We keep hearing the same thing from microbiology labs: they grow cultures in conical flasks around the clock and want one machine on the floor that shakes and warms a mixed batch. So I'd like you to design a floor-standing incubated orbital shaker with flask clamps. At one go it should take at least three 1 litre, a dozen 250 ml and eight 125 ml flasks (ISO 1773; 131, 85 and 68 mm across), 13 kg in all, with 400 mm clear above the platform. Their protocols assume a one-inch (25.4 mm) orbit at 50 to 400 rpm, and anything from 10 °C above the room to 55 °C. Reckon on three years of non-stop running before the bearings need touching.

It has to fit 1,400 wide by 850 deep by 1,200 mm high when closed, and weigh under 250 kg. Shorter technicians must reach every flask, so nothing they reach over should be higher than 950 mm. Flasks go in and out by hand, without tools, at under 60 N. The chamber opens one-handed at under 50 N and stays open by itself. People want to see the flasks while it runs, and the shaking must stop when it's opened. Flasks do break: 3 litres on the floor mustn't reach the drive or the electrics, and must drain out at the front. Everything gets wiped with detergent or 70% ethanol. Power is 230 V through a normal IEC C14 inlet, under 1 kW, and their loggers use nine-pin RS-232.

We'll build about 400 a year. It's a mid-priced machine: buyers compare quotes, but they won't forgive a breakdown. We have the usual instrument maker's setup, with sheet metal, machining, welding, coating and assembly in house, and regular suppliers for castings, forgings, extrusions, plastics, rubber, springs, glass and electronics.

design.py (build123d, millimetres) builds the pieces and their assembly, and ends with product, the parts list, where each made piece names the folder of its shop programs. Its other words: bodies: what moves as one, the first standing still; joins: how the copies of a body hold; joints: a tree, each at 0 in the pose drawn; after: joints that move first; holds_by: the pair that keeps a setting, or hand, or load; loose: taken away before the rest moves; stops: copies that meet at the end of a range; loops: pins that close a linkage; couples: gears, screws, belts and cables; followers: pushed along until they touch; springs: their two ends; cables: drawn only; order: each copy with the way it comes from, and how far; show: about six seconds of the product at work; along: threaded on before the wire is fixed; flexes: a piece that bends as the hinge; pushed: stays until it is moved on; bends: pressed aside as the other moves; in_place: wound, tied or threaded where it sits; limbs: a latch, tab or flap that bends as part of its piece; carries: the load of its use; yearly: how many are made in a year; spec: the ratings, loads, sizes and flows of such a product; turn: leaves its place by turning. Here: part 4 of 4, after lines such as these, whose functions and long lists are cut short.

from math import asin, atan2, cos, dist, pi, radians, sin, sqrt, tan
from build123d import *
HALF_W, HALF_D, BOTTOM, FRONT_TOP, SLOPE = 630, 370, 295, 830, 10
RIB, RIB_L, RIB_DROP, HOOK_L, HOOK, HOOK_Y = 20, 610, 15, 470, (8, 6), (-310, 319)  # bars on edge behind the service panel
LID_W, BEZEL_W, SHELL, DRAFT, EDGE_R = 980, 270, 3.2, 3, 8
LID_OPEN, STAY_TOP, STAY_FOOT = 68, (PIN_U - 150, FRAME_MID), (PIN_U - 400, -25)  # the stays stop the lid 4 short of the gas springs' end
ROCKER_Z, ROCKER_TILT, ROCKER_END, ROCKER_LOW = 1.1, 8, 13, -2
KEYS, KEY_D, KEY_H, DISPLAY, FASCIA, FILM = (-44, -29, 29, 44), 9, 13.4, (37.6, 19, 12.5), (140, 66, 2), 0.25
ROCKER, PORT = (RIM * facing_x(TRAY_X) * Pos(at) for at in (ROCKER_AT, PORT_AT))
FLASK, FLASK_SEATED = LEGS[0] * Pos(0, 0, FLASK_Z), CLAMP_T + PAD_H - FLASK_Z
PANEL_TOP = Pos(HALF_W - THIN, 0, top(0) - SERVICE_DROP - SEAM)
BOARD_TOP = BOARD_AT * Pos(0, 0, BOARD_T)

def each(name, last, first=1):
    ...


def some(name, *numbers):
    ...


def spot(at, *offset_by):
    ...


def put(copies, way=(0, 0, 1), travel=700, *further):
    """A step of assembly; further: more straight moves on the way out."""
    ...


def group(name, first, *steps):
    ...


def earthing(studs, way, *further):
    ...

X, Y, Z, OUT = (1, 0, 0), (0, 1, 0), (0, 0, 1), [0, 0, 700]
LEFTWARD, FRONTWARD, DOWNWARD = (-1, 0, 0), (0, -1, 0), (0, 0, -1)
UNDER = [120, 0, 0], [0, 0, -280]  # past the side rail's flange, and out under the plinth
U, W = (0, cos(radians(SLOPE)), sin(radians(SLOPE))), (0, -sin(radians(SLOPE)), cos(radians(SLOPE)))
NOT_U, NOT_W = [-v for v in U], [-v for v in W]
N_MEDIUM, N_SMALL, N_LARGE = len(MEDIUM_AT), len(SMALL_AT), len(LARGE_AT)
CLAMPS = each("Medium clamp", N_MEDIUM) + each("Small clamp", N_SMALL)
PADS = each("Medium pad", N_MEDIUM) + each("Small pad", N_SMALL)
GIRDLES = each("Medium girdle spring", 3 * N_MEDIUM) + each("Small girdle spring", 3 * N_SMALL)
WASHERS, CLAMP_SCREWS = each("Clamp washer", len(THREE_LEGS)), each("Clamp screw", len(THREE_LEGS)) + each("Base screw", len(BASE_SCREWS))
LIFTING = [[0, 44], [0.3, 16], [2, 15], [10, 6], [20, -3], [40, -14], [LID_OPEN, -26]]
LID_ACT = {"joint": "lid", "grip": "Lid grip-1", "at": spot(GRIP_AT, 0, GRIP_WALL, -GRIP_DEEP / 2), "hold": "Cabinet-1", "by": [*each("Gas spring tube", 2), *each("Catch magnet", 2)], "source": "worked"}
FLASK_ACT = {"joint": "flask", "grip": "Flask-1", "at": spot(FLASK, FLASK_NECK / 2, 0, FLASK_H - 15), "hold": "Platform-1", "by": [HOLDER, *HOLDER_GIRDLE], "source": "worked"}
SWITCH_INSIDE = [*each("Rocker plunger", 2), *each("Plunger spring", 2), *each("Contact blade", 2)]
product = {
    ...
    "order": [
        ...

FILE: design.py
        group("cabinet", "Cabinet floor-1", put(each("Earth stud", 2), Z, 30), put("@rear bearer"), put("@front bearer"), put("Liner-1"), put("Liner front-1"), put("@floor"),
              put(each("Strut plate", 2), LEFTWARD, 100), put(each("Breather tube", 2), Y, 100), put("@baffle frame"), put("Fan shelf-1", X, 400), put("Duct wall-1"),
              put([*each("Corner post", 2), "Panel seat-1"]), put("Rim-1"), put("Cabinet-1", FRONTWARD, 800), put("@hinge bar", Y, 50),
              put(each("Panel tab", 5), DOWNWARD, 40, [0, 50, 0]), put(each("Panel tab", 10, 6), Y, 50)),
        put("@cabinet", Z, 80), put(each("Cabinet bolt", 6), DOWNWARD, 40, *UNDER),
        put("Long insulation-1", X, 1300), put("Duct insulation-1", X, 300), put("Short insulation-1", Y, 700), put("Back insulation-1", Y, 200),
        # The bearings are pressed in on the bench, by their outer rings; shaft and upper housing then slide into place by hand
        *[group(f"{place.lower()} housing", f"{place} housing-1", put([f"{name} bearing outer-1", f"{name} bearing inner-1"], DOWNWARD, 30), put(f"{name} spacer-1", Z, 130),
                put([f"{name} bearing outer-2", f"{name} bearing inner-2"], Z, 30)) for place, name in (("Lower", "Main"), ("Upper", "Crank"))],
        group("spindle", "Eccentric shaft-1", put("Shaft key-1", X, 50), put("Counterweighted pulley-1", DOWNWARD, 220), put("Hub set screw-1", X, 150)),
        put("@lower housing", Z, 850), put(each("Housing bolt", 4)), put("Hub spacer-1"), put("@spindle", Z, 850), put("Shaft nut-1", DOWNWARD, 100),
        # The motor hangs under the deck: the belt is tensioned from the plinth, and changed through the hatch
        group("motor", "Motor plate-1", put(["Motor-1", "Motor shaft-1"], DOWNWARD, 60), put(each("Motor screw", 4), Z, 60), put("Motor pulley-1", Z, 60), put("Pulley set screw-1", LEFTWARD, 80)),
        put("@motor", DOWNWARD, 60, *UNDER), *[put(each(name, 4), DOWNWARD, 130, *UNDER) for name in ("Tension washer", "Tension screw")],
        {"put": ["Belt-1"], "in_place": "wound"},  # it is laid into the grooves with the motor slid in
        put("Hose clip-1", DOWNWARD, 40, *UNDER), {"put": ["Drain hose-1"], "in_place": "threaded"},
        put(["Fan frame-1", "Fan rotor-1"], Z, 20, [-200, 0, 0], OUT), put(["Fan frame-2", "Fan rotor-2"], Z, 20, [-200, 0, 0], OUT), put(each("Fan screw", 8), Z, 40, [-200, 0, 0], OUT),
        put("Heater-1", FRONTWARD, 78, [-200, 0, 0], OUT), put(each("Heater nut", 2), Y, 120), put("Temperature probe-1", Y, 160), put("Probe nut-1", FRONTWARD, 100, [-200, 0, 0], OUT),
        put("Thermal cut-out-1", X, 250), put(each("Cut-out screw", 2), X, 250), put("Fan grommet-1", Y, 120),
        group("cover", "Drive cover-1", put("Spill collar-1", Z, 30)), put("@cover"), put(each("Hatch screw", 4)), put("Baffle-1", LEFTWARD, 30, OUT), put(each("Baffle screw", 4), LEFTWARD, 100, OUT),
        put("@upper housing"), put("E-ring-1", LEFTWARD, 40, OUT),
        # The leaves are tightened on a surface plate, with frame and brackets on setting blocks; in service the stage lifts out whole
        group("plate", "Mounting plate-1", put(some("Leaf bracket", 3, 4), DOWNWARD, 30), put(each("Bracket screw", 4), DOWNWARD, 50)),
        group("flexures", "Floating frame-1", put(each("Flexure leaf", 4), Z, 50), put(some("Leaf bracket", 1, 2), Z, 50), put("@plate", Z, 60), put(each("Leaf clamp", 8), Z, 70),
              *[put(each("Leaf screw", 4 * k + 4, 4 * k + 1), way, 18, [0, 0, 70]) for k, way in enumerate((LEFTWARD, X, FRONTWARD, Y))],
              *[put(each("Leaf nut", 4 * k + 4, 4 * k + 1), way, 40, [0, 0, -70]) for k, way in enumerate((X, LEFTWARD, Y, FRONTWARD))]),
        put("@flexures"), put(each("Anchor screw", 4)), put(each("Flange screw", 4)),
        put("Platform-1"), put(each("Platform screw", 4)), put(CLAMPS + each("Large clamp", N_LARGE)), put(WASHERS), put(CLAMP_SCREWS), put(PADS), put(GIRDLES),
        {"put": each("Garter spring", N_LARGE), "in_place": "threaded"}, put("Flask-1"),
        group("power", "Power panel-1", put(["Power supply-1", "Heater relay-1"], X, 60), put(each("Supply screw", 4), LEFTWARD, 30), put(each("Relay screw", 2), X, 60), put(each("Relay nut", 2), LEFTWARD, 30)),
        put("@power", X, 250), put(each("Deck bolt", 2), Z, 20, [200, 0, 0]), put("Grommet-3", Z, 20, [200, 0, 0]), *earthing((1, 2), Z, [200, 0, 0]),
        group("board", "Control board-1", put(["Display-1"], W, 30), *[put([f"Key switch-{k}", f"Key cap-{k}"], W, 30) for k in range(1, 5)]),
        group("controls", "Control tray-1", put("Earth stud-5", W, 30), *earthing([5], W), put(each("Standoff", 4), W, 70), put(some("Board screw", 1, 3, 5, 7), NOT_W, 20), put("@board", W, 30), put(some("Board screw", 2, 4, 6, 8), W, 30),
              put(["Mains switch-1", "Mains rocker-1", *SWITCH_INSIDE], X, 40), put("Data port-1", X, 40)),
        put("@controls", W, 100), put(each("Tray screw", 4), W, 100), put([*each("Grommet", 2), *each("Lid switch", 2)], W, 100),
        group("bezel", "Bezel-1", put("Keypad overlay-1", NOT_W, 100), put("Display fascia-1", NOT_W, 100)), put("@bezel", W, 120), put(each("Bezel screw", 3), spot(Rot(SLOPE, 0, 0) * Rot(0, DRAFT - 90, 0), 0, 0, 1), 30),
        put("Bezel screw-4", spot(Rot(SLOPE + DRAFT - 90, 0, 0), 0, 0, 1), 30),
        put("Handle surround-1", W, 100), put(each("Surround screw", 2), W, 100), put(each("Long gasket", 2), W, 100), put(each("Short gasket", 2), W, 100),
        *[group(f"cross tube {k}", f"Lid cross tube-{k}", put(f"Tapping bar-{2 * k - 1}", LEFTWARD, 200), put(f"Tapping bar-{2 * k}", X, 200)) for k in (1, 2)],
        group("lid frame", "Lid side tube-1", put("@cross tube 1", X, 50), put("@cross tube 2", X, 50), put("Lid side tube-2", X, 50), put(each("Strut pad", 4), W, 80),
              put(each("Catch nut", 2), NOT_W, 40), put([*each("Catch magnet", 2), *each("Lid magnet", 2)], NOT_W, 40),  # each nut is first run onto its magnet
              *[put([f"Hinge fixed leaf-{k}", f"Hinge moving leaf-{k}"], NOT_W, 60) for k in (1, 2)], put(each("Hinge screw", 12, 7), NOT_W, 60)),
        put("@lid frame", Z, 150), put(each("Hinge screw", 6), Y, 30),
        *[put(copies, way, 40, [0, 0, 250]) for k, way in ((1, X), (2, LEFTWARD)) for copies in (
            some("Stay washer", k, k + 2), f"Lid stay-{k}", some("Stay screw", k, k + 2), some("Stud nut", k, k + 2), [*some("Ball stud", k, k + 2), f"Gas spring rod-{k}", f"Gas spring tube-{k}"])],
        put("Lid grip-1", NOT_U, 50), put("Lid liner-1", W, 120), put("Lid shell-1", W, 120), put("Window-1", W, 80),
        group("back", "Back panel-1", put("Earth stud-3", FRONTWARD, 30), *earthing([3], FRONTWARD), put("Mains inlet-1", Y, 60)),
        group("service", "Service panel-1", put([*each("Panel rib", 2), *each("Panel hook", 2), "Earth stud-4"], LEFTWARD, 30), *earthing([4], LEFTWARD)),
        put("@back", Y, 60), put(each("Panel screw", 14, 3), Y, 50), put("Mains connector-1", Y, 60),
        {**put("@service", DOWNWARD, 12, [80, 0, 0]), "turn": {"at": spot(PANEL_TOP, -0.7 * RIB, 0, 0), "axis": NOT_U, "angle": 2.6}}, put("Hole plug-1", X, 50), put(each("Panel screw", 2), X, 50),
        put("Plinth cover-1", FRONTWARD, 150), put("Plinth cover-2", Y, 150), put(each("Cover screw", 4), LEFTWARD, 150), put(each("Cover screw", 8, 5), X, 150), put("Drain plug-1", FRONTWARD, 30),
    ],
    "carries": [{"on": ["Platform-1"], "newtons": 150}],
    "show": [{"move": {"rocker": -2 * ROCKER_TILT}, "seconds": 0.3}, {"move": {"lid": LID_OPEN}, "seconds": 1.1}, {"move": {"flask": FLASK_SEATED}, "seconds": 0.7},
             {"move": {"lid": 0}, "seconds": 1}, {"move": {"key 4": 0.3}, "seconds": 0.2}, {"move": {"key 4": 0}, "light": True, "seconds": 0.2},
             {"move": {"motor": 6300, "fan 1": 3600, "fan 2": 3600}, "seconds": 3, "steady": True}],
    "spec": {
        "size": [1270, 770, 1059], "grams": 191000, "volts": 230, "watts": 800, "rpm": 400, "range_c": [17, 60], "meets": ["water", "ethanol"], "hot": {"Heater-1": 250},
        "mates": [["Platform-1", "10-24"]],
        "acts": [
            {"act": "switch on", "joint": "rocker", "from": 0, "to": -2 * ROCKER_TILT, "grip": "Mains rocker-1", "at": spot(ROCKER, -12, 0, 7), "hold": "Cabinet-1",
             "by": [*each("Plunger spring", 2), *[[f"Rocker plunger-{k}", f"Contact blade-{k}"] for k in (1, 2)]],
             "curve": [[0, 0], [-0.5, 59], [-6, 43], [-8, 0], [-9, -7], [-15.5, -21], [-16, 30]], "source": "worked"},
            {"act": "door open", "from": 0, "to": LID_OPEN, "curve": LIFTING, **LID_ACT},
            {"act": "spring clamp, flask in", "from": 0, "to": FLASK_SEATED, "curve": [[0, 0], [-8.5, 4], [-14, 32], [-24, 12], [-40, 8], [-52, -1], [FLASK_SEATED, 15]], **FLASK_ACT},
            {"act": "door close", "from": LID_OPEN, "to": 0, "curve": [[angle, -force] for angle, force in reversed(LIFTING)], **LID_ACT},
            {"act": "key press", "joint": "key 4", "from": 0, "to": 0.3, "grip": "Key cap-4", "at": spot(BOARD_TOP, KEYS[3], 0, KEY_H), "hold": "Cabinet-1", "by": ["the switch's snap dome"],
             "curve": [[0, 0], [0.15, 2.5], [0.25, 1.3], [0.3, 3]], "source": "worked"},
            {"act": "spring clamp, flask out", "from": FLASK_SEATED, "to": 0, "curve": [[FLASK_SEATED, 8], [-46, 22], [-28, 17], [-21, 5], [-13, -8], [-4, 0], [0, 1]], **FLASK_ACT},
        ],
    },
}
